**Right-hand gripper with five jointed digits, for robot arms**

**Who needs it and why**
- We run research and pilot robot cells, and our own technicians maintain the machines.
- They handle tools, boxes and bottles made for people. A two-jaw gripper cannot turn or re-grip these, so we need a dexterous robotic hand.
- About 500 right hands a year.

**What it must do**
- 20 independently driven axes, four in each digit.
- Bend each of a digit's three joints by at least 80°. Swing each finger sideways through at least 45° in all, and the thumb across the palm through at least 110°.
- Hold 3 kg in a five-finger grasp, 0.6 kg at each fingertip, for as long as a task takes.
- Lift 8 kg on four hooked fingers.
- Close from open to a fist in 0.4 s.
- Return a fingertip to within 0.3 mm in a steady pose.
- Report force at each fingertip up to 25 N, and where the palm is touched.

**Size and mass**
- At most 220 mm long and 700 g.
- Palm at most 100 mm wide and 50 mm thick, thumb and its root aside.
- Digits at most 22 mm wide and thick.

**What it fits**
- The arm's adapter: a bore of 34 mm, 10 mm deep, with four radial M4 x 8 screws at 90°, 4.8 mm from the hand's end face.
- A key 13 mm wide on the back, 15.4 mm from the axis, midway between two screws.
- One four-pin latching plug on the axis: 48 V DC, 60 W, CAN FD.

**Where it works**
- Indoors, dry, at room temperature.
- Gripping surfaces are soft, and nothing gripped may reach moving drive parts.

**Repair**
- A technician replaces one failed drive, board or finger at a bench, and keeps the rest of the hand.

---

**What 0.6 kg at a fingertip asks of each joint**

I set the links at 37 and 25 mm between hinges, and 29.3 mm from the last hinge to the nail. The pad's middle lies 16 mm past that hinge, so 5.9 N on a level, straight finger gives 5.9 × 0.078 = 0.46 N m at the knuckle. The finger's own weight makes it about 0.48. The middle joint sees 5.9 × 0.041 = 0.24 N m.

The 8 kg hook puts 20 N on each finger. If the handle bears 20 mm from the middle joint, that joint needs 0.4 N m. A fist in 0.4 s needs about 90° at 300°/s, with 0.1 s left for starting and stopping.

**A drive at every joint**

Tendons would make lighter fingers, with the drives in the palm. But 0.34 N m on a pulley of 6 mm radius is a pull of 57 N, which also loads the hinges that the tendon passes. Its stretch works against the 0.3 mm, and one break means rethreading and tensioning a finger. I put a gearmotor at each of the 20 axes instead.

A motor along the hinge would avoid bevel gears. The knuckle's 13.4 mm motor, two 2.5 mm bearings and two 1 mm ears come to 20.4 mm. That leaves 1.6 mm of the permitted 22 for both skins, and nothing for an angle magnet or wiring. So the motors lie along the links: two back to back in the proximal link, one in the middle link, none in the tip. The proximal link has 37 - 2 × 6.45 = 24.1 mm between motor faces, and the motors take 24.0.

**Gearheads that no catalogue has**

A catalogue gearhead of this torque is about 20 mm long without its motor. I specify units made to drawing, 12 mm across and geared 341:1. The knuckle's last stage shares 0.32 N m among four planets: 0.32 / (0.0002 × 32 × 4) = 12.5 N at each tooth contact. Fast stages take most of the ratio, so the slow one can have a larger sun and a 2.1 mm face.

An 11:20 bevel pair at 94 % multiplies torque by 1.71:

| Joint | Rated / peak | Speed at rated torque |
|---|---|---|
| Knuckle | 0.55 / 0.79 N m | 305°/s |
| Middle and end | 0.34 / 0.68 N m | 352°/s |

**One hinge, fifteen times**

At the knuckle the bevel teeth carry 0.58 N m / 5 mm = 116 N at rated torque. Both gears are 16MnCr5, metal injection moulded and case-hardened, since 7,500 of each a year repay the moulds. Shims picked at assembly set the mesh.

The wheel sits on a flat of a 4 mm shaft of 42CrMo4, in two F684 bearings. The shaft's six-lobed head turns one ear of the neighbouring link, and a shoulder screw clamps the stack at the other. The shaft is not pressed in, so the joint opens for repair. The price is a thin ear: 1.39 mm of metal, 1 mm thick, round the head. In 7075-T6 the knuckle's ear would start to yield at about 20 N on a straight fingertip, short of the 25 N to be reported. So the roots of fingers and thumb, which carry the knuckles, are milled from 42CrMo4, quenched and tempered. It yields at 900 MPa against about 500, which makes 20 × 900 / 500 = 36 N, for 27 g more. The middle joint's ear stays aluminium: its lever is 41 mm in place of 78, and its bevelled edge costs a tenth, so it stands 0.9 × 20 × 78 / 41 = 34 N.

The angle magnet rides on the wheel's hub. The chip over it reads the joint itself, past the gears' backlash.

**Keeping fingers and cable out of the teeth**

A moulded PA6 drum closes each hinge's palm side and end. It belongs to the motor's link and is round about the hinge, so it covers the same at every angle. A fence inside parts the teeth from the flat flex, which rolls in a loop onto the magnet. A free cable outside the hinge would be pinched in the fold. At a finger's side swing, three fine wires roll in a flat loop.

**Swinging a finger without a hump on the hand**

A motor on the swing axis would give its full 1.1 N m. On the back it would reach from the lug at 6 mm to 20 mm, which is 10 mm above the finger's back, and take the angle chip's place. On the palm side it would lie where the finger folds. So a 14 x 14 mm motor stands 19.5 mm below the axis, and a slotted steel fork pushes a pin in the finger's root. The cost is torque at the ends of the swing, where the fork passes on only 0.37: 0.41 N m rated, 0.59 peak.

The thumb needs about 5.9 × 0.099 = 0.58 N m, plus its own weight. Its 16 mm motor gives 0.9 / 1.3 N m at 299°/s through a hexagon, while two bearings in a bracket carry the thumb.

**Frame, skin and touch**

Link frames, palm frame and bracket are milled 7075-T6. At 2,500 of each link frame a year, milling holds bores and bearing seats without a casting tool. Inside corners mostly suit a 6 mm cutter.

The palm frame stands on the wrist on two M3 screws and two dowels. With 3 kg held on straight fingers, up to 174 mm above that joint, 29 × 0.174 = 5.0 N m tips the frame about an edge 5.1 mm from the screws, which gives about 500 N a screw, or 100 MPa.

PA6 covers clip over the motor screws' heads. The digits' pads are silicone, and the palm's shells are TPU, which yields beside the outer knuckles. A strain gauge in the tip would read a bending moment, which changes with the place where the force acts. I use a small camera that watches a marked silicone gel through a clear window, and only the force goes onto the bus. A 300-point film lies under the palm's pad.

**Boards and heat**

Twenty equal joint boards lie on the motors' frames, chained by one line a digit. The main board makes 9 V for the motors and sheds its heat through a gap pad into the palm frame. Holding 0.6 kg, a proximal link's windings and drivers lose 0.51² × 2.4 + 0.30² × 3.3 = 0.92 W. I estimate that the link sheds only 0.9 W, and warm copper and the boards' logic add to the loss.

**Building and opening it**

Motors slide in between the cheeks, then bearings, shims, gears and guard. The next link follows with its shaft and screw. The fingers go into the palm frame, and the swing plate closes them in with its motors. Forks, palm plate, thumb unit, wrist, boards and shells follow.

For repair, covers pull off, pads and guards are cut free of their silicone adhesive, and heat parts the shaft's compound. A middle or end joint opens with the neighbouring fingers folded away. A knuckle, a finger's root or a swing drive mostly needs the palm opened.

**Check against the brief**

- **20 axes:** met.
- **Joint angles:** met one joint at a time, 90° to 105°. With all three at 90° the nail would run into the palm, and the thumb's knuckle has its 90° only while the thumb is swung away from the palm.
- **Finger swing:** met, 55° to 60°, but only while the neighbour moves along; the gap is 3 mm.
- **Thumb swing:** met, 122°.
- **3 kg grasp:** flexion is within rated torque with the weight at the pad's middle; at 0.92 W against 0.9 W long holds fail on a straight, level finger. For these the manual asks for a middle joint bent by at least 60°, which brings the pad within 68 mm of the knuckle and the loss to at most 0.44² × 2.4 + 0.30² × 3.3 = 0.76 W with cold windings; they are to be tested for heat. A friction grip that presses a straight finger's pad with more than about 6.8 N needs peak torque. Missed with the hand on edge: a straight finger then needs about 0.56 N m, which is peak torque near the ends of the swing. The manual keeps a finger so loaded within 20° of its fork's middle position, where the fork still passes on 0.60: 0.60 × 1.1 = 0.66 N m rated. Unless the buyer agrees to these poses, the knuckle and swing motors must grow.
- **8 kg hook:** met for short lifts on peak torque (0.4 of 0.68 N m) with the hand pointing down, missed as a long hold. There are no brakes, and the 0.1 mm behind the motors leaves no room for any, so a power cut drops the load. The manual demands a cell that keeps people from under it, and the controller must have the arm set the load down before heat turns the motors' current down. The long hold and the power cut stay open: a brake needs a longer proximal link, whose length has to be worked out.
- **Fist in 0.4 s:** to be tested; the travel alone takes 0.30 s.
- **0.3 mm:** to be tested. Backlash of 0.09 mm at 6 mm radius is 0.9° a joint, which the encoder corrects only in a steady pose.
- **Touch:** the palm array is fitted, but reads only under the palm's pad; 25 N at the fingertips is to be tested, and for now only on a bent finger. On a straight one it puts 25 × 0.078 = 1.95 N m on the knuckle, 2.5 times its peak torque. The ears stand that, but the gears' strength at 25 N has to be worked out. Questions to the buyer: must 25 N be reported on a straight finger, which takes stronger drives, and touch beyond the palm's pad?
- **Length and mass:** met, 107.5 + 37 + 25 + 29.3 = 198.8 mm and 657 g. The guards' skins named below, and the length they need, have to come out of the 21 mm and 43 g that are left.
- **Palm and digits:** met, 88.5 mm wide and about 43 thick; digits 19 wide and 18.3 thick.
- **Adapter and plug:** the spigot is 34 mm by 10, with M4 holes 4.8 mm from its end, and the socket's four pins bear 5 A against 1.25 A. Missed for a square-edged key: the keyway is cut 13 mm wide without play, and its corners, rounded by 1.6 mm, leave only 12.1 mm at its mouth. It must be widened and its corners relieved.
- **60 W:** to be tested. Four fingers that close at rated current take 5.64 A × 9 V = 51 W plus about 5 W of loss, which leaves 4 W for the boards and cameras. The thumb's three joints would make it 7.05 A. The rail's 7 A limit alone would allow 63 W before losses, so the main board holds its inlet to 60 / 48 = 1.25 A, which may slow the fist.
- **Indoor use:** met. Hinges are not dust-tight.
- **Soft grip, covered gears:** the gears are covered on the gripping side, but the soft grip is missed in the creases, where the guards are hard. They need a soft skin, which the model doesn't have. For it the neighbouring links' forks must start further out, since only 7.6 - 7.25 = 0.35 mm is free; the added length has to be worked out before release. Small openings remain on the back, where the flex goes in, and its slit of 6.5 - 5.4 = 1.1 mm runs on round the hinge to the palm side. It needs a soft lip, since the fence guards only the teeth.
- **Repair:** possible at a bench with heat and fresh adhesive, but slow for a swing drive. To be tested: the compound must part below 150 °C, the limit of the wheel's N45SH magnet.

Two risks remain. The gearheads' ratings need a life test. I also estimate that a knock of about 34 N on a straight fingertip starts to yield the ear round the middle joint's shaft head. A thicker ear, or one of steel, has to be worked out before release.

design.py (build123d, millimetres) builds the pieces and their assembly, and ends with product, the parts list, where each made piece names the folder of its shop programs. Its other words: bodies: what moves as one, the first standing still; joins: how the copies of a body hold; joints: a tree, each at 0 in the pose drawn; loops: pins that close a linkage; couples: gears, screws, belts and cables; cables: drawn only; order: each copy with the way it comes from, and how far; show: about six seconds of the product at work; stands: false if it is held, hung or bolted down; mounted: what a wall, door or bench holds; slings: cloth or cord fast to two bodies; yearly: how many are made in a year; spec: the ratings, loads, sizes and flows of such a product; drives: what moves each axis; tools: tool points with their payload. Part 1 of 3:

FILE: design.py
"""Five-finger right robot hand with a gearmotor at each of its 20 axes.

z runs up the hand from the wrist spigot, +x leaves the back, +y points to the little finger.
A link is drawn along z from its own hinge, with +x to its back and the hinge along y.
"""

import functools
import math
from bisect import bisect
from itertools import accumulate

from build123d import *


# ---- Axes ----
PROXIMAL, MIDDLE, TIP = 37, 25, 29.3  # hinge to hinge, and last hinge to nail
PITCH = 22
SWING_DROP = 12  # side-swing axis below the knuckle hinge
# y, knuckle height, spread as posed, swing range (toward the thumb is positive), lean of the drive fork's axis
FINGERS = {
    "index": (-1.5 * PITCH, 101, 6, (-20, 40), 10),
    "middle": (-0.5 * PITCH, 107.5, 3, (-25, 30), 0),
    "ring": (0.5 * PITCH, 104, -1, (-30, 25), 0),
    "little": (1.5 * PITCH, 92, -4.5, (-40, 20), -10),
}
DIGITS = [*FINGERS, "thumb"]
THUMB_ROOT, THUMB_SLANT, THUMB_TURN, THUMB_DROP = (-5.5, -20, 34), 44, 45, 21  # swing axis under the bellows
THUMB_REACH = (-THUMB_TURN, 122 - THUMB_TURN)

# ---- Flexion joint, the same fifteen times ----
MODULE, WHEEL_TEETH, PINION_TEETH, PRESSURE_ANGLE, FACE_WIDTH, BACKLASH = 0.6, 20, 11, 25, 2.3, 0.09
WHEEL_BACK, WHEEL_WEB, PINION_BACK, PINION_FRONT = 4.5, 0.5, 6.3, 3.95  # backs and front: from the cones' apex
MESH_SHIM_T = 0.1  # behind the pinion and at both ends of the wheel's hub; each is picked from 0.02 to 0.2, to set the mounting distances and the bearings' play
PINION_HEX, SOCKET_DEPTH, OUTPUT_D = 3, 2.3, 5  # the pinion's shank sits in the gearhead's hollow output, inside its bearing
FLEX_LANE = 1.5  # the middle of the flex, the ring magnet and the angle chip, on the side away from the teeth
HUB_D, MAGNET_SEAT_D, MAGNET_D, MAGNET_W = 5.6, 5, 7.4, 4
MAGNET_AT = FLEX_LANE - MAGNET_W / 2
GUARD_IN, GUARD_OUT, GUARD_HALF, LEDGE_END = 6.5, 7.25, 6.3, -4.5  # a drum on the cheeks' rims, from the motor's face round the palm side and the hinge's end to the visor
GUARD_WAY, GUARD_LEAN, GUARD_ROOT_R = 115, 3, 0.2  # it slides on from that angle off the back, and its skirt leans out from that way; the roots of ledges and fence are rounded
FENCE_AT, FENCE_T, FENCE_SLOT, FENCE_END = -1.15, 0.9, 6.2, 2.2  # the drum's wall between teeth and flex; its slot goes over the hub, and its palm leg ends short of the pinion
FLEX_GATE, GATE_EDGE = (37, 188), 5.8  # between these angles one ledge is left out, and the flex's tail swings between that cheek and the drum's overhanging edge
SHAFT_D, SHAFT_FLAT, SHAFT_BORE, SHAFT_THREAD, SHAFT_RELIEF = 4, 1.6, 1.6, 4.8, (2.1, 0.5)  # flat: from the axis
LOBES_A, LOBES_B, LOBES_R, HEAD_CORNER = 5.6, 4.05, 0.5, 2.85  # the shaft's head: hexalobular, ISO 10664 no. 30, milled from a round of that radius
# The countersunk shoulder screw that draws a shaft up: its shoulder centres the ear on the bearing's inner ring, and stops short of the shaft by the draw.
SINK_D, SINK_LAND, SHOULDER_D, SHOULDER_L, DRAW = 5.3, 0.1, 3.99, 2.05, 0.35
END_THREAD, END_THREAD_L, END_NECK, END_KEY, END_KEY_DEPTH = 2, 4, (1.74, 0.6), 1.5, 1.2
PRESS, BOND, SLIP = 0.02, 0.04, 0.02  # on the diameter
BEARING_D, BEARING_W, FLANGE_D, FLANGE_W, RACE_D, SHIM_T = 9, 2.5, 10.3, 0.6, 5.2, 0.25  # F684
BEARING_SEAT, DOWEL_D = BEARING_D - PRESS / 2, 2.5
CHEEK_IN, CHEEK_OUT, CHEEK_R = 5.25, 7.2, 5.4
EAR_IN, EAR_OUT, EAR_R, ARM_HALF, EAR_SLOPE = 7.4, 8.4, 4.2, 3.7, 15  # an ear's eye narrows at that slope into its arm
HUB_END, RING_END, SHAFT_END = CHEEK_IN - FLANGE_W - MESH_SHIM_T, EAR_IN - SHIM_T, EAR_OUT - SHOULDER_L - DRAW  # head, rings, hub, shims and ear are clamped as one stack
JOINT_FLAT_FROM = -HUB_END - 0.3
MOTOR_D, MOTOR_PLAY, MOTOR_FACE, MOTOR_SCREW_AT, SCREW_DEPTH = 12, 0.03, 6.45, 1.8, 1.9  # face: from the hinge; screws: from the face, in the output bearing's housing
GUARD_SOLE = 0.05 - MOTOR_FACE  # the guard's skirt reaches the motor's face
LONG_MOTOR, SHORT_MOTOR, END_CAP, RIB_BORE = 13.4, 10.6, 0.4, 11  # the case seats on the step round its end cap
FRAME_BACK, FRAME_PALM, FRAME_BEVEL = 6.6, 6.85, 12.1  # the corners are bevelled where |x| + |y| passes FRAME_BEVEL
LEAD_FLOOR, LEAD_W, FORK_ROOT, FORK_TOP = 5.2, 2.5, 7.6, 11
LEAD_IN, MILL_R = 0.3, 3.2  # inside corners suit a 6 mm cutter
BOARD_T, JOINT_BOARD, BOARD_NOSE, CHIP_AT = 0.8, (17, 9), 1.2, (-3.4, -FLEX_LANE)
POST_D, POST_H, POST_AT = 1, 0.5, -10  # two posts in notches of a joint board's edges locate its angle chip
NOSE_PLUG, CHAIN_PLUG, MOTOR_PLUG, TIP_PLUG, PLUG_H = (-3.1, 0), (-14.1, -1.8), (-16.5, 1.8), (-4.9, 0), 0.6
# A flex is three loose leaves (supply, return, bus), each 0.05 thick and 4 wide, with one 6 um layer of rolled copper in its middle plane.
FLEX_T, STRIPS = 3 * 0.05, (-1, 1)  # one that twists far, or ends at a sensor, is slit into a supply and a return strip
LOOP_AT, FLEX_TAIL_AT, FLEX_TAIL_W = 165, 70, 2  # angles off the back, with the joint straight: where the loop turns, and where the stiffened tail (35 um of copper) leaves the magnet
WIRE_D, WIRE_PITCH, WIRE_LOOP = 0.7, 0.75, 3  # three fine-stranded AWG 28 wires cross a finger's side swing

# ---- Gearheads ----
# A gear house makes them to this table, since no catalogue head is short enough for the links. Gears and carriers are carbonitrided steel of 58 HRC, suns have 0.3 of profile shift,
# and each stage has its own ring, which is part of the case. The ratio is taken in the fast stages, so that the slow ones have large suns, many planets and the widest faces.
# Stages from the output back: module, teeth of the sun and of a planet, planets, face width, thickness of the carrier
GEAR_STAGES = {
    "Knuckle motor": [(0.2, 12, 20, 4, 2.1, 0.6), (0.125, 12, 36, 3, 0.85, 0.35), (0.1, 15, 45, 3, 0.4, 0.25)],
    "Finger motor": [(0.2, 12, 20, 4, 1.35, 0.5), (0.125, 12, 36, 3, 0.55, 0.3), (0.1, 15, 45, 3, 0.35, 0.2)],
    "Swing motor": [(0.25, 22, 14, 6, 2.1, 0.7), (0.2, 20, 20, 5, 1.05, 0.45), (0.12, 12, 45, 3, 0.95, 0.3), (0.1, 12, 54, 3, 0.35, 0.2)],
    "Thumb motor": [(0.25, 17, 19, 4, 3.4, 1), (0.15, 14, 40, 3, 1.9, 0.6), (0.12, 12, 51, 3, 0.75, 0.4)],
}
STAGE_PLAY = 0.05  # along the axis

# ---- Finger skin ----
HALF_WIDTH, SKIN_BACK, SKIN_PALM, SEAM, FLANK_FOOT = 9.5, 9.8, -8, 3, -2.5
BACK_FULLNESS, PALM_FULLNESS, COVER_WALL = 2.4, 2.8, 1
LOBE_R, JOINT_GAP, RAKE = 4.8, 0.5, 48  # the lobe round a hinge, and the slant of the gap from it to the back
NOSE_BAND, NOSE_END, NOSE_SIDE, NOSE_TOP, NOSE_RAKE = 7.8, 5, 1.2, 1.65, 0.85  # the bevelled end that slips under the next cover
VISOR_W, VISOR_T, VISOR_END = 9, 0.75, 2.7  # it runs on round the hinge as a visor, which fills the gap on the back
FLEX_WAY, FLEX_WAY_W = [(6, -3.4), (8.3, -3.4), (8.3, -2.15), (7.1, 0.45), (6, 0.45)], 4  # its inside is eased where the flex goes over the board's end
ROOT_SWELL, PAD_LINE_AT, LOBE_LINE_AT, LINE_W, LINE_DEPTH = 0.45, 8.5, -3.4, 0.3, 0.2  # the band at a middle cover's root; the seams round a pad's field, from the hinges
CAP_D, KNUCKLE_CAP_R, KNUCKLE_CAP_DROP = 6.6, 4.95, 7
STUD_D, STUD_L = END_KEY - 0.1, 0.9  # centres a cap in the shaft's head or its screw
CLIP_W, CLIP_IN, SCREW_HEAD_D, SCREW_HEAD_H = 3.8, 7.6, 2.5, 0.9
# z, half width, back, its fullness
TIP_ROWS = [(-6, 9.5, 9.8, 2.4), (3, 9.5, 9.7, 2.4), (12, 9.3, 8.8, 2.1), (20, 8.3, 7.7, 1.9), (25, 6.6, 7.1, 2), (28, 4.4, 6.6, 2.2), (TIP, 1.8, 5.8, 2.2)]
TIP_BAND, TIP_BAND_OUT = [(-4.2, -0.15), (-1.2, 0.2)], 25.5  # z and swell at both edges of the raked band round a fingertip's root; where rake and swell have run out
# z, half width, palm side
GEL_ROWS = [(7, 9.4, -7.6), (12, 9.2, -8.2), (16, 8.8, -8.3), (20, 8.1, -7.4), (23, 7.1, -5.5), (25, 5.8, -2.8), (26.2, 3.8, 0.2)]
GEL_WALL, WINDOW_WALL, TIP_SEAT, TIP_RIB, TIP_ROOM_END = 1.3, 1.7, 0.5, (9, 20), 25.8
TIP_SEAM = [(-LOBE_R, 8.2), (TIP_SEAT, 11.5, 3), (TIP_SEAT, 22.5, 12), (2.6, 26.4, 3), (4.6, TIP + 0.2)]
THUMB_CHEEK_BACK, THUMB_CHEEK_TOP = 3.6, 12.5
TIP_DECK, TIP_DECK_FROM, TIP_BOARD, TIP_BOARD_AT, CAMERA_AT, WINDOW_PEGS = 4.2, 8.6, (13, 9), 14.9, 0.7, [(-3, 9.6), (3, 9.6)]
# Two thread-forming screws go from the palm side through a tongue of the frame into a boss under the nail.
TONGUE_IN, TONGUE_OUT, TONGUE_FROM, TONGUE_END, TIP_SCREWS = 1.5, 2.5, 21.5, 24.7, [(-1.7, 23.1), (1.7, 23.1)]
TIP_SCREW_L, TIP_BOSS_W, TIP_BOSS_HOLE, TIP_BOSS_DEPTH = 4, 2.9, 1.3, 3.5

# ---- Side swing ----
BASE_HALF, LUG_IN, LUG_OUT, LUG_R, LUG_FLOOR = 3.75, 4.6, 6, 5.4, 5.2
TAIL, TAIL_R, PIN_D, PIN_L, SWING_MOTOR_DROP = 9.5, 2.6, 2.5, 12, 19.5
SWING_MOTOR_D, SWING_MOTOR_L, SWING_MOTOR_FACE, FACE_SCREW_R = 14, 14, -6.6, 5.1
PLATE_OUT, PLATE_LUG, SWING_OUTPUT_D, SWING_HEX = -8.4, -6.3, 5.2, 4
FORK_T, FORK_AT, FORK_W, FORK_HUB, FORK_REACH, SLOT_PLAY = 1.8, -8.6, 5.6, 7, 13.3, 0.06
FORK_SCREW_D, FORK_SCREW_H, FORK_SCREW_HOLE, FORK_DRAW = 5, 1.3, 5.6, 0.2  # the motor's hexagon ends short of the fork's face by the draw
DISC_D, DISC_T, SWING_SHAFT_END = 2.5, 1, LUG_IN - FLANGE_W + BEARING_W
PLATE_SCREWS, PLATE_DOWELS = [(-20.5, 76), (0, 84.5), (0, 69), (19.7, 65.5)], [(-20.3, 67), (20.3, 58.5)]
# The palm plate bridges the forks on three feet, clear of their screws' heads, and the palm shell's ribs (y, from z, to z) stand on it.
PALM_PLATE = [(-31.5, 73.3, 1), (-26, 73.3, 4.2), (-26, 66, 3), (14, 65, 4.2), (17.5, 61.5, 3), (22.5, 61.5, 3), (25.5, 64.5, 4.2), (33, 64.5, 3), (32, 79, 5), (12, 90, 8), (-12, 92, 8), (-29, 88, 5)]
PALM_PLATE_IN, PALM_PLATE_OUT, PLATE_FOOT_W = -11.2, -12.2, 5
PLATE_POSTS, PLATE_REST = [(0, 77), (-20.5, 81.5)], (20, 72)
PALM_RIBS, RIB_T = [(-26, 78, 86), (-13.5, 78, 90), (-7, 78, 90), (7, 78, 89), (14, 67, 87), (20, 69, 84), (26, 66, 81)], 1

# ---- Palm frame, thumb bracket and main board ----
WEB, DECK, FOOT, MOTOR_ROOM = 3.5, 7.9, 12, SWING_MOTOR_D + 0.5
MAIN_BOARD, MAIN_BOARD_AT, MAIN_BOARD_T, SUPPLY_VOLTS, MOTOR_VOLTS = (48, 41), 47.5, 1.2, 48, 9
DIGIT_PLUGS, PALM_PLUG, SUPPLY_PLUG = [(-19, 17.5), (-4.5, 17.5), (4.5, 17.5), (19, 17.5), (-19, -17)], (21.5, -13), (0, -16.5)
HEAT_PAD, HEAT_PAD_AT = (20, 14), (12, 49)  # under the converter
STANDOFFS, STANDOFF_L = [(-12, 38), (12, 38), (-11, 62.5), (11, 62.5)], 6
PALM_POSTS = [(23, 46), (13.5, 26)]
THUMB_MOTOR_D, THUMB_MOTOR_L, THUMB_MOTOR_FACE, THUMB_OUTPUT_D, THUMB_SCREW_AT = 16, 21, 7, 7.5, 2.2
THUMB_HEX, THUMB_CORNER, THUMB_SOCKET = 5, 2.85, 3  # the thumb shaft's head, in its gearhead's hollow output; corner: from the axis
THUMB_HUB, THUMB_FLAT_FROM, SET_SCREW_D, SET_SCREW_L = 4.3, -BASE_HALF - 0.3, 2.5, 3
BRACKET_HALF, BRACKET_SPINE, BRACKET_TOP, BRACKET_HEEL = 9, 5.4, 13, 13
BRACKET_SCREWS, BRACKET_DOWELS = [(-2, 0), (10, 0)], [(4, -2.4), (4, 2.4)]

# ---- Wrist ----
WRIST_X, SPIGOT_D, SPIGOT_L, SPIGOT_LEAD = -1, 34, 10, 0.4
MOUNT_Z, MOUNT_DEPTH = 4.8, 6  # four M4 x 8 screws of the arm's adapter
KEYWAY_W, KEYWAY_FLOOR, NOTCH_W, NOTCH_APART, NOTCH_H = 13, 15.4, 2, 3.4, 2.3
END_COVER_D, END_PLAY, END_COVER_T, END_RECESS, END_SCREW_R, PLUG_HOLE = 27, 0.1, 1.5, 2, 9.5, 10
WELL, WELL_TOP, SOCKET_THREAD, WRIST_THREAD = (11, 22.6), 7, 8, 6
WRIST_SCREWS, WRIST_DOWELS = [(1.5, -7.8), (1.5, 7.8)], [(1.5, -13.2), (1.5, 13.2)]
COLLAR_FOOT, COLLAR_FLARE, COLLAR_WALL = (18.9, 28.7), (0.15, 0.32), 1.8  # half axes, and their growth a millimetre
WAVE_LOW, WAVE_HIGH, WAVE_FLAT, WAVE_END, BRIGHT_EDGE = 15, 20.7, 4, 15.5, (0.7, 1.3)

# ---- Palm skin ----
# z, half width, back and its fullness, palm and its fullness, depth of the furrows between the tendons, swell round the panel
PALM_ROWS = [(12, 29.2, 18.1, 2, -20.1, 2, 0, 0), (21, 32, 19.2, 2.15, -19.7, 2.15, 0, 0), (30, 35.5, 19.7, 2.45, -18.2, 2.4, 0, 0), (45, 39.5, 20, 2.5, -16.8, 2.8, 0, 0),
             (60, 43, 20, 2.5, -16.6, 3.2, 0, 0.3), (72, 44.25, 19.6, 2.5, -16.6, 3.4, 0.1, 1), (78, 44.25, 19.1, 2.6, -16.3, 3.4, 0.5, 1.7), (85, 44.25, 18.3, 2.75, -15.6, 3.4, 1, 0.2),
             (95, 44.25, 16.7, 3.1, -14, 3.4, 1.1, 0), (105, 44.25, 14.8, 3.7, -13, 3.4, 0.8, 0), (117, 44.25, 12.9, 4.4, -13, 3.4, 0.3, 0)]
SHELL_WALL, SHELL_GAP, RIM_GAP, SLIT_W, SLIT_L, SIDE_RIM = 1.5, 0.1, 0.2, 0.9, 7.5, 6  # rim: below the outer knuckles
BACK_RIM = [(-46, 100), (-40, 107), (-32, 112.3), (-12, 114.8), (10, 113.3), (26, 108.5), (35, 104), (46, 95)]
PALM_RIM = [(-46, 95), (-41, 94.8), (-33, 92.3), (-22, 94.5), (-11, 98.3), (11, 95), (22, 88), (33, 84), (41, 86.3), (46, 86.5)]
BOOT_TOP, BOOT_REACH, BOOT_EDGE = 72.5, 6, [(0, 69, 10), (4, 57, 30), (4, 42, 60), (1.5, 22, 30)]
PANEL = [(-16.5, 79, 11), (-21.5, 29.5, 13), (21.5, 29.5, 13), (16.5, 79, 11)]
PANEL_CROWN, PANEL_CURVE, PANEL_BLEND, PANEL_WALL, PANEL_FLOOR, LAMP_AT = 22.2, 140, 2.4, 1.3, 16.4, (0, 54)
BARB_W, BARB_OUT, BARB_H = 6, 0.65, 0.7
PALM_PAD, PAD_T, SENSOR_T = [(-30, 73, 4), (8.5, 73, 8), (8.5, 21, 4), (20.5, 21, 5), (32, 60, 30), (31, 81, 5), (8, 91, 20), (-30, 89, 5)], 1.2, 0.25
SENSOR_SLOT, TAIL_HOLE = (19, 34.5), 4.6
# centre, half height, half width, pitch and heading of the bellows' valleys and crests
FOLDS = [(-34.7, -41.6, 53.2, 8.3, 8.4, 30, 37), (-32.1, -39.7, 51.2, 13.1, 12.8, 22, 40), (-29.4, -38.1, 50.2, 11.7, 11.6, 21, 42), (-27.1, -36.9, 48.6, 14, 13.5, 15, 45),
         (-24.8, -35.9, 48.3, 13.4, 12.6, 12, 46), (-22.6, -35, 46.8, 15.7, 14.8, 7, 47), (-20.1, -34, 46.8, 15.4, 13.9, 4, 48), (-17.9, -33.2, 45.9, 18.4, 16.3, 1, 49),
         (-15.7, -32.3, 46.4, 18.7, 15.5, -3, 51), (-13.6, -31.4, 45.8, 22.4, 18.2, -5, 52), (-12, -29.4, 46, 22.6, 16.8, -6, 55)]
SKIRT = [(-8.5, -19.5, 45.5, 21, 19, -7, 33), (-2.5, -11, 45.5, 18, 17, -7, 24)]
FOLD_WALLS = [(1, 2.2), *[(1.6, 0.3), (1.3, 0.5)] * 3, (2, 0.4), (1.5, 0.6), (2.2, 0.4), (1.9, 0.4), (1.5, 0.3), (1.5, 0.5)]  # each ring's inside: so much smaller and further in
BELLOWS_WALL, BELLOWS_LIP, BEAD_W, BEAD_H = 1, 4, 1.4, 0.55  # the lip ends in a bead that lies in a groove of both shells
BUTTONS, BUTTON_D, BUTTON_HEAD = [(BOOT_REACH + 1.4, z) for z in (36, 48, 60)], 1.6, 2.5  # pegs of the palm shell that button the lip on
PLEATS, PLEAT_GAP, PLEAT_WALL = {4: 0.1, 6: 0.1, 8: 1.5}, 0.6, 0.6  # three creases run on inward as pleats, to so far off the thumb's outline

UP, DOWN = (Align.CENTER, Align.CENTER, Align.MIN), (Align.CENTER, Align.CENTER, Align.MAX)
DRAFT = math.tan(math.radians(1))
RAKE_SLOPE = math.tan(math.radians(RAKE))


# ---- Sketches and lofts ----
def polar(r, angle):
    return r * math.cos(math.radians(angle)), r * math.sin(math.radians(angle))


def filled(edges):
    face = Face(Wire(edges))
    return face if face.normal_at().Z > 0 else -face


def outline(*corners):
    """A face through corners (u, v) or (u, v, radius)."""
    points, runs = [Vector(*c[:2]) for c in corners], []
    for k, (corner, p) in enumerate(zip(corners, points)):
        if len(corner) == 2:
            runs.append([p])
            continue
        a, b = (points[k - 1] - p).normalized(), (points[(k + 1) % len(points)] - p).normalized()
        half = math.acos(a.dot(b)) / 2
        back = corner[2] / math.tan(half)
        runs.append([p + a * back, p + (a + b).normalized() * (corner[2] / math.sin(half) - corner[2]), p + b * back])
    edges = []
    for run, following in zip(runs, runs[1:] + runs[:1]):
        if len(run) == 3:
            edges.append(Edge.make_three_point_arc(*run))
        if (following[0] - run[-1]).length > 1e-6:
            edges.append(Edge.make_line(run[-1], following[0]))
    return filled(edges)


def both_sides(*corners):
    """Corners, followed by their mirror images about v."""
    return [*corners, *((-c[0], *c[1:]) for c in reversed(corners))]


def d_section(diameter, flat):
    """A round with one flat, toward +u."""
    half = math.sqrt(diameter**2 / 4 - flat**2)
    return Face(Wire([Edge.make_three_point_arc((flat, half), (-diameter / 2, 0), (flat, -half)), Edge.make_line((flat, -half), (flat, half))]))


def hexagon(across):
    """A hexagon of that size across its flats, with a corner toward +u."""
    return outline(*(polar(across / math.sqrt(3), 60 * k) for k in range(6)))


def six_lobes(play=0):
    """The outline of a joint shaft's head, so much larger across, with a lobe toward +v."""
    hub, root, cos = LOBES_A / 2 - LOBES_R, LOBES_B / 2, math.cos(math.radians(30))
    flute = (hub**2 + root**2 - 2 * hub * root * cos - LOBES_R**2) / (2 * (LOBES_R - root + hub * cos))

    def joint(lobe, side):
        centre = Vector(*polar(hub, lobe))
        return centre + (Vector(*polar(root + flute, lobe + 30 * side)) - centre).normalized() * (LOBES_R + play / 2)

    runs = [run for a in range(30, 360, 60) for run in ((joint(a, -1), polar((LOBES_A + play) / 2, a), joint(a, 1)), (joint(a, 1), polar(root + play / 2, a + 30), joint(a + 60, -1)))]
    return filled([Edge.make_three_point_arc(*run) for run in runs])


def arc_slot(centre, r, start, end, width):
    """A slot with round ends along an arc, between two angles."""
    at = lambda radius, angle, about=Vector(*centre): about + Vector(*polar(radius, angle))
    out, inn, mid = r + width / 2, r - width / 2, (start + end) / 2
    runs = [(at(out, start), at(out, mid), at(out, end)), (at(out, end), at(width / 2, end + 90, at(r, end)), at(inn, end)),
            (at(inn, end), at(inn, mid), at(inn, start)), (at(inn, start), at(width / 2, start - 90, at(r, start)), at(out, start))]
    return filled([Edge.make_three_point_arc(*run) for run in runs])


def grown(face, by):
    return Face(face.outer_wire().offset_2d(by))


def arch(half, foot, crown, fullness, count=10):
    """Evenly spaced points (x, y) of half a superellipse, which leans in from its feet for draft."""
    turns = [k * math.pi / 400 for k in range(401)]
    rise = [abs(math.sin(t)) ** (2 / fullness) if 0 < k < 400 else 0 for k, t in enumerate(turns)]
    fine = [Vector(foot + (crown - foot) * r, -(half - DRAFT * abs(crown - foot) * r) * math.copysign(abs(math.cos(t)) ** (2 / fullness), math.cos(t))) for t, r in zip(turns, rise)]
    run = [0, *accumulate((b - a).length for a, b in zip(fine, fine[1:]))]
    spots = [(bisect(run, s := run[-1] * k / count) - 1, s) for k in range(1, count)]
    return [fine[0], *(fine[i] + (fine[i + 1] - fine[i]) * ((s - run[i]) / (run[i + 1] - run[i])) for i, s in spots), fine[-1]]


def arch_edge(points, z, slope=0):
    """The spline through an arch at height z, raked by slope from its feet."""
    step, way = (points[1] - points[0]).length, math.copysign(1, points[1].X - points[0].X)
    ends = [Vector(way * side, DRAFT, way * side * slope) * step for side in (1, -1)]
    return Edge.make_spline([Vector(p.X, p.Y, z + slope * (p.X - points[0].X)) for p in points], ends, parameters=list(range(len(points))), scale=False)


def between(rows, z):
    """The row at z, on curves that pass through the rows without overshooting them."""
    k = min(max(bisect([r[0] for r in rows], z) - 1, 0), len(rows) - 2)
    rate = lambda i, c: (rows[i + 1][c] - rows[i][c]) / (rows[i + 1][0] - rows[i][0])

    def slope(i, c):
        p, q = rate(max(i - 1, 0), c), rate(min(i, len(rows) - 2), c)
        return 2 * p * q / (p + q) if p * q > 0 else 0

    h = rows[k + 1][0] - rows[k][0]
    t = (z - rows[k][0]) / h
    return (z, *((1 + 2 * t) * (1 - t) ** 2 * rows[k][c] + t * (1 - t) ** 2 * h * slope(k, c) + t * t * (3 - 2 * t) * rows[k + 1][c] + t * t * (t - 1) * h * slope(k + 1, c) for c in range(1, len(rows[0]))))


def finger_section(z, half, back, slope=0, fullness=BACK_FULLNESS, palm=SKIN_PALM, room=False):
    """A finger's outline: arched back, flat flanks, rounded palm side. A room inside a cover opens toward the palm instead."""
    foot = FLANK_FOOT - 6 * room
    waist = half + (1 if room else -1) * 0.6 * DRAFT * (SEAM - foot)
    flanks = [Edge.make_line((SEAM, side * half, z), (foot, side * waist, z)) for side in (1, -1)]
    under = Edge.make_line((foot, -waist, z), (foot, waist, z)) if room else arch_edge(arch(waist, foot, palm, PALM_FULLNESS), z)
    return Wire([arch_edge(arch(half, SEAM, back, fullness), z, slope), flanks[0], under, flanks[1]])


@functools.cache
def link_body(link, wall=0.0):
    """The skin of the "proximal", "middle" or "thumb" link, or with a wall the room under its cover."""
    length, past = (MIDDLE if link == "middle" else PROXIMAL), 7 + bool(wall)
    nose = [(NOSE_BAND, NOSE_RAKE, 0, 0), (NOSE_END, RAKE_SLOPE, NOSE_SIDE, NOSE_TOP), (-past, 0, NOSE_SIDE, NOSE_TOP)]
    rows = [(length - z, slope, side, top) for z, slope, side, top in nose]
    if link == "proximal":
        rows = [(z, -slope, side, top) for z, slope, side, top in nose[::-1]] + rows
    elif link == "middle":
        flare = -0.44 if wall else 0
        rows = [(-past - 2, 0, flare, flare), (-4.2, RAKE_SLOPE, flare, flare), (-0.5, RAKE_SLOPE, 0, 0 if wall else -ROOT_SWELL)] + rows
    else:
        rows = [(-past, 0, 0, 0)] + rows
    ease = 0.8 if wall else 1
    return Solid.make_loft([finger_section(z, HALF_WIDTH - wall - ease * side, SKIN_BACK - wall - ease * top, slope, palm=SKIN_PALM + side, room=bool(wall)) for z, slope, side, top in rows], ruled=True)


def lobe_line(r):
    """Corners (x, z) of the gap at a hinge, from the back down the rake and round under the pivot."""
    x = r * math.tan(math.radians(RAKE / 2))
    return [(12, -r + (12 - x) * RAKE_SLOPE), (x, -r, r)]


def nose_line(length, folds_flat=False):
    """Corners (x, z) of a link's end that faces a lobe; one that folds far falls away to the palm."""
    r = LOBE_R + JOINT_GAP
    x = r * math.tan(math.radians(7.5))
    under = [(-x, -r, r), (-5.5, -r - (5.5 - x) * math.tan(math.radians(15)), 2), (-9, -11.5)] if folds_flat else [(-9, -r)]
    return [(c[0], length + c[1], *c[2:]) for c in lobe_line(r) + under]


def link_profile(link):
    """The side view to which a link's skin is trimmed."""
    if link == "middle":
        return outline(*nose_line(MIDDLE), (-9, 11.7), (-LOBE_R, 8.6, 2), (-LOBE_R, -LOBE_R, LOBE_R), *lobe_line(LOBE_R)[::-1])
    root = [(c[0], -c[1], *c[2:]) for c in nose_line(0, True)[::-1]] if link == "proximal" else [(-9, 9), (12, 9)]
    return outline(*nose_line(PROXIMAL, True), *root)


def frame_section(half, play=0):
    """A link frame's cross-section (x, y)."""
    bevel = FRAME_BEVEL + play
    side = [(-FRAME_PALM, bevel - FRAME_PALM), (half - bevel, half), (bevel - half, half), (FRAME_BACK, bevel - FRAME_BACK)]
    return outline(*side, *((x, -y) for x, y in side[::-1]))


def motor_screws(link):
    """Heights of the screw pairs that hold a link's motors."""
    at = MOTOR_FACE + MOTOR_SCREW_AT
    return [MIDDLE - at] if link == "middle" else [at, PROXIMAL - at]


def tip_section(z, wall, slope=0, swell=0):
    half, (*_, back, fullness) = between(TIP_ROWS, z)[1], between(TIP_ROWS, z + slope * (SKIN_BACK - SEAM))
    flare = 0.5 * bool(wall) / (1 + math.exp((z - 3) / 4))  # takes the middle link's nose
    return finger_section(z, half - wall + 0.8 * flare, back + swell - wall + 0.7 * flare, slope, fullness + 0.4 * flare, -10, room=bool(wall))


@functools.cache
def tip_body(wall=0.0):
    """The fingertip's shell, or with a wall the room inside it; the nail's end stays solid."""
    heights = [6, 9, 12, 15, 18, 21, 23.5]
    if wall:
        return Solid.make_loft([tip_section(z, wall) for z in (-7, -3, 0, 3, *heights, TIP_ROOM_END)])
    root, (edge, swell) = TIP_BAND
    band = [tip_section(TIP_ROWS[0][0], 0, 0, root[1]), *(tip_section(z, 0, RAKE_SLOPE, more) for z, more in TIP_BAND)]
    fades = [(z, (max(TIP_BAND_OUT - z, 0) / (TIP_BAND_OUT - edge)) ** 1.5) for z in (1, 3.5, *heights, TIP_BAND_OUT, 27, 28, 28.7, 29.1, TIP)]
    rest = [band[-1], *(tip_section(z, 0, fade * RAKE_SLOPE, fade**2 * swell) for z, fade in fades)]
    return Solid(Shell([Face(band[0]), *Shell.make_loft(band, ruled=True).faces(), *Shell.make_loft(rest).faces(), Face(rest[-1])])).fix()


def tip_profile():
    return outline(*lobe_line(LOBE_R), (-LOBE_R, -LOBE_R, LOBE_R), *TIP_SEAM, (12, TIP + 0.2))


@functools.cache
def gel_body(wall=0.0):
    """The dome of the touch pad, or what lies a wall inside it."""
    top, sections = GEL_ROWS[-1][0], []
    for z in (7, 10, 13, 16, 18.5, 21, 23, 24.5, 25.6, top):
        _, half, palm = between(GEL_ROWS, z)
        near = max(z - 14, 0) / (top - 14)
        z, half, palm, foot = z - wall * near**2 - (z < 8) * wall / 2, half - wall * (1 - 0.35 * near**2), palm + wall * (1 - 0.8 * near**3), SEAM + wall / 2
        sections.append(Wire([arch_edge(arch(half, foot, palm, PALM_FULLNESS + 0.6 - 1.2 * near), z), Edge.make_line((foot, half, z), (foot, -half, z))]))
    return Solid.make_loft(sections)


def gel_profile():
    return outline((-9, TIP_SEAM[0][1] + 0.1), *((c[0] - 0.05, c[1] + 0.1, *c[2:]) for c in TIP_SEAM[:-1]), (2.55, TIP), (-9, TIP))


def thumb_cheek_profile(play=0):
    return outline((-7, -7), (THUMB_CHEEK_BACK + play, -7), (THUMB_CHEEK_BACK + play, THUMB_CHEEK_TOP + play, 3), (-7, THUMB_CHEEK_TOP + play))


def palm_section(z, wall):
    _, half, back, back_fullness, palm, palm_fullness, furrow, swell = between(PALM_ROWS, z)
    period, points = 15 + 4.5 * (z - 78) / 36, []
    for p in arch(half - wall, 0, back - wall, back_fullness, 26):
        fade = math.exp(-((p.Y / (1.5 * period)) ** 6))
        relief = swell * math.exp(-((p.Y / 19) ** 4)) - furrow * fade * (0.25 + math.cos(2 * math.pi * p.Y / period) / 2)
        points.append(p + Vector(relief * (p.X > 0), 0))
    return Wire([arch_edge(points, z), arch_edge(arch(half - wall, 0, palm + wall, palm_fullness, 14), z)])


@functools.cache
def palm_body(wall=0.0):
    """The skin of palm and back, or what lies a wall inside it."""
    low, high, count = PALM_ROWS[0][0], PALM_ROWS[-1][0], 19
    heights = [low - wall / 2, *(low + (high - low) * k / count for k in range(1, count)), high + wall / 2]
    return Solid.make_loft([palm_section(z, wall) for z in heights])


def wave(x):
    """Height of the collar's rim at x from the wrist's axis."""
    t = min(max((abs(x) - WAVE_FLAT) / (WAVE_END - WAVE_FLAT), 0), 1)
    return WAVE_LOW + (WAVE_HIGH - WAVE_LOW) * (1 + math.cos(math.pi * t)) / 2


def above_collar(gap):
    """The side view (x, z) of all that lies above the collar's rim."""
    rim = Edge.make_spline([(WRIST_X + x, wave(x) + gap) for x in range(-28, 29)])
    return Face(Wire([rim, *Wire.make_polygon([rim @ 1, ((rim @ 1).X, 125), ((rim @ 0).X, 125), rim @ 0], close=False).edges()]))


def under_rim(points):
    """The front view (y, z) of all that lies below a shell's upper rim."""
    rim = Edge.make_spline(points)
    return Face(Wire([rim, *Wire.make_polygon([rim @ 1, ((rim @ 1).X, 5), ((rim @ 0).X, 5), rim @ 0], close=False).edges()]))


@functools.cache
def boot_zone(more):
    """The part of the palm's skin that the bellows' flange takes."""
    side = outline((-40, 5), (-40, BOOT_TOP + more), (more, BOOT_TOP + more), *((x + more, z, r) for x, z, r in BOOT_EDGE), (BOOT_EDGE[-1][0] + more, 5))
    front = outline((-60, 5), (BOOT_REACH + more, 5), (BOOT_REACH + more, BOOT_TOP + more + 1, 9), (-60, BOOT_TOP + more + 1))
    return Solid.extrude(Plane.XZ.offset(15) * side, (0, -45, 0)).fuse(Solid.extrude(Plane.YZ.offset(-40) * front, (32, 0, 0)) & Solid.make_box(60, 60, BOOT_TOP + more, Plane((-50, -20, 0))))


def fold_place(row):
    x, y, z, _, _, pitch, heading = row
    return Pos(x, y, z) * Rot(0, 0, heading) * Rot(0, pitch, 0)


def fold_ring(row, wall, shift):
    """The corners and side middles of the box round one of the bellows' ellipses."""
    place, high, wide = fold_place(row), *row[3:5]
    return [(place * Pos(shift, u * (wide - wall), v * (high - wall))).position for u, v in ((1, 0), (1, 1), (0, 1), (-1, 1), (-1, 0), (-1, -1), (0, -1), (1, -1), (1, 0))]


@functools.cache
def bellows_body(wall=0.0):
    """Five round folds with a crease between each two, and the skirt that sinks into the palm."""
    rings = [fold_ring(row, wall * thick, wall * shift) for row, (thick, shift) in zip(FOLDS + SKIRT, FOLD_WALLS)]
    weights, faces = [[1, math.sqrt(0.5), 1]] * 4, []
    for start, crest, end in zip(rings[::2], rings[1::2], rings[2::2]):
        pulls = [[(c * 4 - (a + b) / 2) / 3 + (a - b) * side for a, c, b in zip(start, crest, end)] for side in (0.22, -0.22)]
        faces += [Face.make_bezier_surface([ring[k : k + 3] for ring in (start, *pulls, end)], weights) for k in range(0, 8, 2)]
    caps = [Face(Wire([Edge.make_bezier(*ring[k : k + 3], weights=weights[0]) for k in range(0, 8, 2)])) for ring in (rings[0], rings[-1])]
    return Solid(Shell(faces + caps)).fix()


def bevel_teeth(teeth, mate, near, far, phase):
    """Straight bevel teeth with spherical involute flanks and round roots, between two depths below the cones' apex."""
    pitch, cone = math.atan2(teeth, mate), MODULE * math.hypot(teeth, mate) / 2
    base = math.asin(math.sin(pitch) * math.cos(math.radians(PRESSURE_ANGLE)))
    tip, foot, root = (pitch + math.atan(up * MODULE / cone) for up in (0.9, -0.8, -1.2))

    def involute(angle):
        roll = math.acos(min(math.cos(angle) / math.cos(base), 1))
        return roll / math.sin(base) - math.atan(math.tan(roll) / math.sin(base))

    def point(k, side, angle):
        half = (math.pi / 2 - BACKLASH / 2 / MODULE) / teeth + involute(pitch) - involute(angle)
        return Vector(*polar(math.tan(angle), phase + 360 * k / teeth + side * math.degrees(half)), -1)

    def ring(depth):
        edges = []
        for k in range(teeth):
            left, right = ([point(k, side, a) * depth for a in (foot, pitch, tip)] for side in (-1, 1))
            hollow = Edge.make_three_point_arc(right[0], point(k + 0.5, 0, root) * depth, point(k + 1, -1, foot) * depth)
            edges += [Edge.make_three_point_arc(*left), Edge.make_line(left[2], right[2]), Edge.make_three_point_arc(*right[::-1]), hollow]
        return Wire(edges)

    return Solid.make_loft([ring(near), ring(far)], ruled=True)


def cheek_line(length, way=1):
    """Corners (x, z) of a frame's end that carries a joint's bearings, from the back to the palm side."""
    corners = [(FRAME_BACK, -MOTOR_FACE), (CHEEK_R, FRAME_BACK - CHEEK_R - MOTOR_FACE, MILL_R), (CHEEK_R, CHEEK_R, CHEEK_R), (-CHEEK_R, CHEEK_R, CHEEK_R), (-CHEEK_R, -7.1, MILL_R), (-FRAME_PALM, -8.55)]
    return [(c[0], length + way * c[1], *c[2:]) for c in corners][::way]


def ear_line(half, hinge=0, way=1, more=0):
    """Corners (x, z) of an ear, from its arm's palm edge round the eye to the back edge; the arm runs that way along z."""
    r, slope = EAR_R + more, math.radians(EAR_SLOPE)
    eye = both_sides((-half - more, (r - (half + more) * math.cos(slope)) / math.sin(slope), MILL_R), (-r * math.tan(math.pi / 4 + slope / 2), -r, r))
    return [(x, hinge + way * z, radius) for x, z, radius in eye]


def mouth(diameter):
    """The lead-in of a bore that runs toward -z from z = 0."""
    return Solid.make_cone(diameter / 2 - 0.1, diameter / 2 + LEAD_IN + 0.1, LEAD_IN + 0.2, Plane((0, 0, -LEAD_IN - 0.1)))


def blind(diameter, depth, drill, drilled):
    """A tapped or reamed hole toward -z from z = 0, with the drill's run-on and point."""
    return Solid.revolve(Plane.XZ * outline((0, 0), (diameter / 2, 0), (diameter / 2, -depth), (drill / 2, -depth), (drill / 2, -drilled), (0, -drilled - 0.18 * drill)), 360, Axis.Z)


def sides(y, z=0, x=0):
    """Planes on both flanks, facing out."""
    return [Location(Plane((x, side * y, z), x_dir=(1, 0, 0), z_dir=(0, side, 0))) for side in (-1, 1)]


def facing(x, points, way=1):
    """Places at (y, z) on the plane x, with their z along +x or -x."""
    return [Location(Plane((x, y, z), x_dir=(0, way, 0), z_dir=(way, 0, 0))) for y, z in points]


# ---- Places ----
SWING_AXES = [(y, z - SWING_DROP) for y, z, *_ in FINGERS.values()]
SWING_MOTORS = [(y + polar(SWING_MOTOR_DROP, lean - 90)[0], z + polar(SWING_MOTOR_DROP, lean - 90)[1]) for (y, z), (*_, lean) in zip(SWING_AXES, FINGERS.values())]
BRACKET = Pos(*THUMB_ROOT) * Rot(-THUMB_SLANT, 0, 0)
BASES = [Pos(0, y, z) * Rot(spread, 0, 0) for (y, z), (_, _, spread, *_) in zip(SWING_AXES, FINGERS.values())]
BASES.append(BRACKET * Rot(0, 0, -THUMB_TURN) * Location(Plane((0, 0, 0), x_dir=(0, 0, -1), z_dir=(0, -1, 0))))
PROXIMALS = [base * Pos(0, 0, drop) for base, drop in zip(BASES, [SWING_DROP] * 4 + [THUMB_DROP])]
MIDDLES = [p * Pos(0, 0, PROXIMAL) for p in PROXIMALS]
TIPS = [p * Pos(0, 0, MIDDLE) for p in MIDDLES]
JOINTS = [j for p, m, t in zip(PROXIMALS, MIDDLES, TIPS) for j in (p * Rot(180, 0, 0), m, t)]  # each with its motor toward -z
WRIST = Pos(WRIST_X, 0, 0)
MOUNT_HOLES = [Rot(0, 0, 45 + 90 * k) * Pos(SPIGOT_D / 2, 0, MOUNT_Z) * Rot(0, 90, 0) for k in range(4)]
FACE_SCREWS = [(y + side * FACE_SCREW_R, z) for y, z in SWING_MOTORS for side in (-1, 1)]
FRAME_EDGE = SWING_AXES[3][0] + LUG_R
PALM_WELLS = [(y, z, -LUG_IN) for y, z in PALM_POSTS] + [(y, z, PALM_PLATE_OUT) for y, z in PLATE_POSTS]
ON_BACK = Location(Plane((0, 0, 0), x_dir=(0, 0, 1), z_dir=(1, 0, 0)))  # a board that lies along a link
OVER_CHIP = Pos(-CHIP_AT[0], -CHIP_AT[1], 0)
LINK_BOARD = Pos(FRAME_BACK, 0, 0) * ON_BACK
SWING_BOARDS = [Pos(DECK, y, z) * ON_BACK * OVER_CHIP for y, z in SWING_AXES]
THUMB_BOARD = Location(Plane((0, 0, -DECK), x_dir=(0, -1, 0), z_dir=(0, 0, -1))) * OVER_CHIP
POSTS = [Pos(POST_AT, side * JOINT_BOARD[1] / 2) for side in (-1, 1)]
THUMB_SCREWS = [Rot(0, 0, turn) * Pos(reach, 0, THUMB_MOTOR_FACE + THUMB_SCREW_AT) * Rot(0, 90, 0) for turn, reach in ((180, BRACKET_HALF), (270, BRACKET_HALF))]


def on_frame(points):
    """Points (y, z) of the thumb bracket, on the palm frame."""
    return [tuple((BRACKET * Pos(0, y, z)).position)[1:] for y, z in points]

# ---- Link frames and gears ----
def posts(board):
    return [board * at * Solid.make_cylinder(POST_D / 2, POST_H) for at in POSTS]


def drive_room(length):
    """What a drive takes from its frame, with the hinge at the origin: the gap between the cheeks, the motor's bore and the bearings' seats."""
    gap = Solid.make_box(20, 2 * CHEEK_IN, 20, Plane((-10, -CHEEK_IN, -MOTOR_FACE)))
    bore = Solid.make_cylinder(MOTOR_D / 2, 30, Plane.XY.offset(END_CAP - MOTOR_FACE - length))
    seats = Solid.make_cylinder(BEARING_SEAT / 2, 20, Plane.XZ.offset(-10))
    return [gap, bore, seats, *(cheek * Rot(180, 0, 0) * mouth(BEARING_SEAT) for cheek in sides(CHEEK_IN))]


def lead_way():
    """A slit along the bore's back, down which the motor's lead passes as the motor goes in, and a groove from there to the board's edge."""
    x, half = MOTOR_PLUG[0], LEAD_W / 2
    way = outline((-MOTOR_FACE + 1, -half), (-MOTOR_FACE + 1, half), (x + half, half), (x + half, 9), (x - half, 9), (x - half, -half, half))
    return LINK_BOARD * Solid.extrude(way, (0, 0, LEAD_FLOOR - FRAME_BACK))


def ear_holes():
    """The ear on the wheel's side takes the shaft's head, and the other its screw."""
    (head, tail), depth = sides(EAR_OUT), EAR_IN - EAR_OUT - 0.1
    sunk = outline((0, 0), (SINK_D / 2, 0), (SHAFT_D / 2, (SHAFT_D - SINK_D) / 2), (SHAFT_D / 2, depth), (0, depth))
    return [head * Solid.extrude(six_lobes(SLIP), (0, 0, depth)), tail * Solid.revolve(Plane.XZ * sunk, 360, Axis.Z)]


def make_proximal_frame():
    with BuildPart() as frame:
        with BuildSketch(Plane.XZ):
            add(outline(*cheek_line(0, -1), *cheek_line(PROXIMAL)))
        extrude(amount=CHEEK_OUT, both=True)
        extrude(frame_section(CHEEK_OUT), amount=2 * PROXIMAL, both=True, mode=Mode.INTERSECT)
        Cylinder(RIB_BORE / 2, PROXIMAL, align=UP, mode=Mode.SUBTRACT)
        for hinge, length in ((Rot(180, 0, 0), LONG_MOTOR), (Pos(0, 0, PROXIMAL), SHORT_MOTOR)):
            for room in (*drive_room(length), lead_way()):
                add(hinge * room, mode=Mode.SUBTRACT)
            add(posts(hinge * LINK_BOARD))
        with Locations(*(Pos(0, 0, z) * Rot(90, 0, 0) for z in motor_screws("proximal"))):
            Hole(1.7 / 2)
    return frame.part


def make_middle_frame():
    hinge, rise = Pos(0, 0, MIDDLE), FORK_ROOT + 1.6
    with BuildPart() as frame:
        with BuildSketch(Plane.XZ):
            add(outline((-FRAME_PALM, 9.7), (-ARM_HALF, FORK_ROOT, MILL_R), *ear_line(ARM_HALF), (ARM_HALF, 6, MILL_R), (LEAD_FLOOR, FORK_ROOT),
                        (LEAD_FLOOR, rise, MILL_R), (FRAME_BACK, rise + FRAME_BACK - LEAD_FLOOR), *cheek_line(MIDDLE)))
        extrude(amount=EAR_OUT, both=True)
        extrude(frame_section(EAR_OUT), amount=2 * MIDDLE, both=True, mode=Mode.INTERSECT)
        with Locations(*(Pos(0, side * (CHEEK_OUT + 2), FORK_TOP) for side in (-1, 1))):
            Box(20, 4, MIDDLE, align=UP, mode=Mode.SUBTRACT)
        with Locations((0, 0, FORK_ROOT)):
            Box(20, 2 * EAR_IN, 20, align=DOWN, mode=Mode.SUBTRACT)
        Cylinder(RIB_BORE / 2, MIDDLE, align=UP, mode=Mode.SUBTRACT)
        for room in (*drive_room(SHORT_MOTOR), lead_way()):
            add(hinge * room, mode=Mode.SUBTRACT)
        add(posts(hinge * LINK_BOARD))
        with Locations(Pos(0, 0, motor_screws("middle")[0]) * Rot(90, 0, 0)):
            Hole(1.7 / 2)
        add(ear_holes(), mode=Mode.SUBTRACT)
    return frame.part


def make_tip_frame():
    bridge = TIP_SEAM[0][1]
    tongue = [(TIP_DECK, TONGUE_FROM), (TONGUE_OUT, TONGUE_FROM), (TONGUE_OUT, TONGUE_END), (TONGUE_IN, TONGUE_END), (TONGUE_IN, TONGUE_FROM), (TIP_SEAT, TONGUE_FROM)]
    with BuildPart() as frame:
        with BuildSketch(Plane.XZ):
            add(outline((-ARM_HALF, bridge), *ear_line(ARM_HALF), (ARM_HALF, TIP_DECK_FROM), (TIP_DECK, TIP_DECK_FROM), *tongue, (TIP_SEAT, bridge)))
        extrude(amount=EAR_OUT, both=True)
        with BuildSketch(Plane.YZ):
            add(outline(*both_sides((EAR_IN, FORK_ROOT, 1.6), (EAR_IN, -EAR_R - 1), (EAR_OUT, -EAR_R - 1), (EAR_OUT, bridge), (7.3, 9.8), (4.8, TONGUE_END, 2.8))))
            with Locations((0, TIP_BOARD_AT + CAMERA_AT)):
                RectangleRounded(7.4, 9.4, 1.6, mode=Mode.SUBTRACT)  # the camera and its lights look through here
            with Locations(*WINDOW_PEGS):
                Circle(0.8, mode=Mode.SUBTRACT)
            with Locations(*TIP_SCREWS):
                Circle(1.7 / 2, mode=Mode.SUBTRACT)
        extrude(amount=10, both=True, mode=Mode.INTERSECT)
        add(ear_holes(), mode=Mode.SUBTRACT)
    return frame.part


def base_fork(drop):
    """Corners (y, z) of one half of the fork that carries a knuckle."""
    root = drop - FORK_ROOT
    return [(EAR_OUT, root - 2, 2.4), (EAR_OUT, drop + EAR_R + 1), (EAR_IN, drop + EAR_R + 1), (EAR_IN, root, 1.6)]


def base_side(drop):
    """A base's side view, up to its ears."""
    return Plane.XZ * outline((-BASE_HALF, -2 * TAIL), *ear_line(BASE_HALF, drop, -1), (BASE_HALF, -2 * TAIL))


def make_swing_base():
    hub, arm = 4.1, base_fork(SWING_DROP)
    with BuildPart() as base:
        with BuildSketch(Plane.YZ):
            add(outline(*both_sides((TAIL_R, -TAIL - TAIL_R, TAIL_R), (TAIL_R, -6.5, 4), (hub, -2, 4), (hub, arm[0][1], 1.8), *arm)))
            Circle((SHAFT_D - PRESS / 2) / 2, mode=Mode.SUBTRACT)  # a steel base needs only half the press
            with Locations((0, -TAIL)):
                Circle((PIN_D - PRESS / 2) / 2, mode=Mode.SUBTRACT)
        extrude(amount=EAR_R + 1, both=True)
        extrude(base_side(SWING_DROP), amount=10, both=True, mode=Mode.INTERSECT)
        with Locations(*facing(BASE_HALF, [(0, 0)])):
            add(mouth(SHAFT_D - PRESS / 2), mode=Mode.SUBTRACT)
        with Locations(*facing(-BASE_HALF, [(0, -TAIL)], -1)):
            add(mouth(PIN_D - PRESS / 2), mode=Mode.SUBTRACT)
        with Locations(Pos(0, 0, SWING_DROP) * Rot(180, 0, 0)):
            add(ear_holes(), mode=Mode.SUBTRACT)
    return base.part


def make_thumb_base():
    with BuildPart() as base:
        with BuildSketch(Plane.YZ):
            add(outline(*both_sides((THUMB_HUB, -THUMB_HUB, THUMB_HUB - 1), (THUMB_HUB, 7, 4), *base_fork(THUMB_DROP))))
            add(Rot(0, 0, 180) * d_section(SHAFT_D + SLIP, SHAFT_FLAT + SLIP / 2), mode=Mode.SUBTRACT)
        extrude(amount=EAR_R + 1, both=True)
        extrude(base_side(THUMB_DROP), amount=10, both=True, mode=Mode.INTERSECT)
        with Locations(sides(THUMB_HUB)[0]):
            Hole(SET_SCREW_D / 2, THUMB_HUB - 1)
        with Locations(Pos(0, 0, THUMB_DROP) * Rot(180, 0, 0)):
            add(ear_holes(), mode=Mode.SUBTRACT)
    return base.part


def headed_shaft(head, corner, top, shoulder, end, flat_from):
    """A shaft with a head of that section toward -z, and a flat that runs out at its other end."""
    with BuildPart() as shaft:
        with BuildSketch(Plane.XZ):
            add(outline((0, top), (corner - 0.2, top), (corner, top + 0.2), (corner, shoulder - SHIM_T), (RACE_D / 2, shoulder),
                        (SHAFT_D / 2, shoulder), (SHAFT_D / 2, end - 0.2), (SHAFT_D / 2 - 0.2, end), (0, end)))
        revolve(axis=Axis.Z)
        extrude(head, amount=20, both=True, mode=Mode.INTERSECT)
        with Locations((SHAFT_FLAT + 1, 0, flat_from)):
            Box(2, SHAFT_D, 20, align=UP, mode=Mode.SUBTRACT)
    return shaft.part


def make_joint_shaft():
    with BuildPart() as shaft:
        add(headed_shaft(six_lobes(), HEAD_CORNER, -EAR_OUT, -RING_END, SHAFT_END, JOINT_FLAT_FROM))
        Hole(SHAFT_BORE / 2, 20)
        with Locations((0, 0, SHAFT_END)):
            CounterBoreHole(END_THREAD / 2, SHAFT_RELIEF[0] / 2, SHAFT_RELIEF[1], SHAFT_THREAD)
    return shaft.part


def shaft_screw_line(thread=END_THREAD, shoulder=SHOULDER_D):
    """Corners (r, z) of a shaft's screw, from the middle of its head's face to its tip."""
    rim, neck, run_out, tip = SINK_D / 2 - SINK_LAND, END_NECK[0] / 2, -SHOULDER_L - END_NECK[1], -SHOULDER_L - END_THREAD_L
    crest = [(neck, run_out), (thread / 2, run_out + neck - thread / 2)] if thread > END_NECK[0] else []
    return [(0, 0), (rim, 0), (rim, -SINK_LAND), (shoulder / 2, (shoulder - SINK_D) / 2), (shoulder / 2, 0.15 - SHOULDER_L), (shoulder / 2 - 0.15, -SHOULDER_L),
            (neck + 0.1, -SHOULDER_L), (neck, -SHOULDER_L - 0.1), *crest, (thread / 2, tip + thread / 2 - 0.7), (0.7, tip), (0, tip)]


def make_shaft_screw():
    with BuildPart() as screw:
        with BuildSketch(Plane.XZ):
            add(outline(*shaft_screw_line()))
        revolve(axis=Axis.Z)
        extrude(hexagon(END_KEY), amount=-END_KEY_DEPTH, mode=Mode.SUBTRACT)
    return screw.part


def make_thumb_shaft():
    with BuildPart() as shaft:
        add(headed_shaft(hexagon(THUMB_HEX), THUMB_CORNER, -THUMB_MOTOR_FACE - THUMB_SOCKET + 0.3, -SWING_SHAFT_END, SWING_SHAFT_END, THUMB_FLAT_FROM))
        with Locations((0, 0, SWING_SHAFT_END)):
            Hole((DISC_D + 0.05) / 2, DISC_T)
    return shaft.part


def make_swing_shaft():
    with BuildPart() as shaft:
        Cylinder(SHAFT_D / 2, 2 * SWING_SHAFT_END)
        chamfer(shaft.edges().filter_by(GeomType.CIRCLE), LEAD_IN)
        with Locations((0, 0, SWING_SHAFT_END)):
            Hole((DISC_D + 0.05) / 2, DISC_T)
    return shaft.part


def gear_blank_line(teeth, mate):
    """Corners (r, z) of a bevel gear's inner cone and tip cone, out to its rim."""
    pitch, cone = math.atan2(teeth, mate), MODULE * math.hypot(teeth, mate) / 2
    toe = lambda up: ((cone - FACE_WIDTH) * math.sin(pitch) + up * math.cos(pitch), up * math.sin(pitch) - (cone - FACE_WIDTH) * math.cos(pitch))
    return toe(-MODULE), toe(1.2 * MODULE), MODULE * teeth / 2 + 0.8 * MODULE * math.cos(pitch)


def wheel_blank(bore_stock=0):
    inner, outer, rim = gear_blank_line(WHEEL_TEETH, PINION_TEETH)
    with BuildPart() as wheel:
        with BuildSketch(Plane.XZ):
            add(outline((0, -WHEEL_BACK + WHEEL_WEB / 2), (rim, -WHEEL_BACK + WHEEL_WEB / 2), (rim - 0.03, outer[1]), outer, inner, (0, inner[1])))
        revolve(axis=Axis.Z)
        add(bevel_teeth(WHEEL_TEETH, PINION_TEETH, 1.5, WHEEL_BACK, 0), mode=Mode.INTERSECT)
        with BuildSketch(Plane.XZ):
            add(outline((0, -HUB_END), (RACE_D / 2, -HUB_END), (RACE_D / 2 + HUB_END - WHEEL_BACK, -WHEEL_BACK), (rim + 0.03, -WHEEL_BACK), (rim + 0.02, WHEEL_WEB - WHEEL_BACK), (HUB_D / 2, WHEEL_WEB - WHEEL_BACK),
                        (HUB_D / 2, inner[1]), (HUB_D / 2 - 0.03, MAGNET_AT), (MAGNET_SEAT_D / 2, MAGNET_AT), (MAGNET_SEAT_D / 2 - 0.05, HUB_END), (0, HUB_END)))
        revolve(axis=Axis.Z)
        extrude(d_section(SHAFT_D + SLIP - 2 * bore_stock, SHAFT_FLAT + SLIP / 2 - bore_stock), amount=10, both=True, mode=Mode.SUBTRACT)
    return wheel.part


def make_bevel_wheel():
    return wheel_blank()


def make_bevel_pinion():
    inner, outer, rim = gear_blank_line(PINION_TEETH, WHEEL_TEETH)
    with BuildPart() as pinion:
        with BuildSketch(Plane.XZ):
            add(outline((0, -PINION_BACK), (rim + 0.03, -PINION_BACK), (rim, outer[1]), outer, inner, (0, inner[1])))
        revolve(axis=Axis.Z)
        add(bevel_teeth(PINION_TEETH, WHEEL_TEETH, PINION_FRONT, PINION_BACK + 0.2, 90), mode=Mode.INTERSECT)
        with BuildSketch(Plane.XY.offset(-PINION_BACK)):
            add(hexagon(PINION_HEX - BOND))
        extrude(amount=-SOCKET_DEPTH)
        chamfer(pinion.edges().group_by(Axis.Z)[0], LEAD_IN)
    return pinion.part


def guard_side(r):
    """The guard's side view (x, z) out to a radius: a half round, and a straight skirt down to the motor's face."""
    turn = GUARD_WAY + 90 - GUARD_LEAN
    start, (x, z) = polar(r, GUARD_WAY - 90), polar(r, turn)
    skirt = [(x, z), (x + (z - GUARD_SOLE) * math.tan(math.radians(turn)), GUARD_SOLE), (0, GUARD_SOLE), (0, 0), start]
    return filled([Edge.make_three_point_arc(start, polar(r, GUARD_WAY), (x, z)), *Wire.make_polygon(skirt, close=False).edges()])


def cheek_seat():
    """What a cheek takes from the guard's side view."""
    return outline(*both_sides((2 * GUARD_OUT, -2 * GUARD_OUT), (2 * GUARD_OUT, LEDGE_END), (CHEEK_R, LEDGE_END), (CHEEK_R, CHEEK_R, CHEEK_R)))


def flex_gate():
    """The room in which the flex's tail swings: under the drum's edge, and past it."""
    first, last = FLEX_GATE
    with BuildPart() as gate:
        for y, r in ((CHEEK_IN + 0.05, GUARD_IN), (GATE_EDGE, GUARD_OUT + 1)):
            with BuildSketch(Plane.XZ.offset(-y)):
                with BuildLine():
                    rim = CenterArc((0, 0), r, first, last - first)
                    Polyline(rim @ 1, (0, 0), rim @ 0)
                make_face()
            extrude(amount=20, dir=(0, 1, 0))
    return gate.part
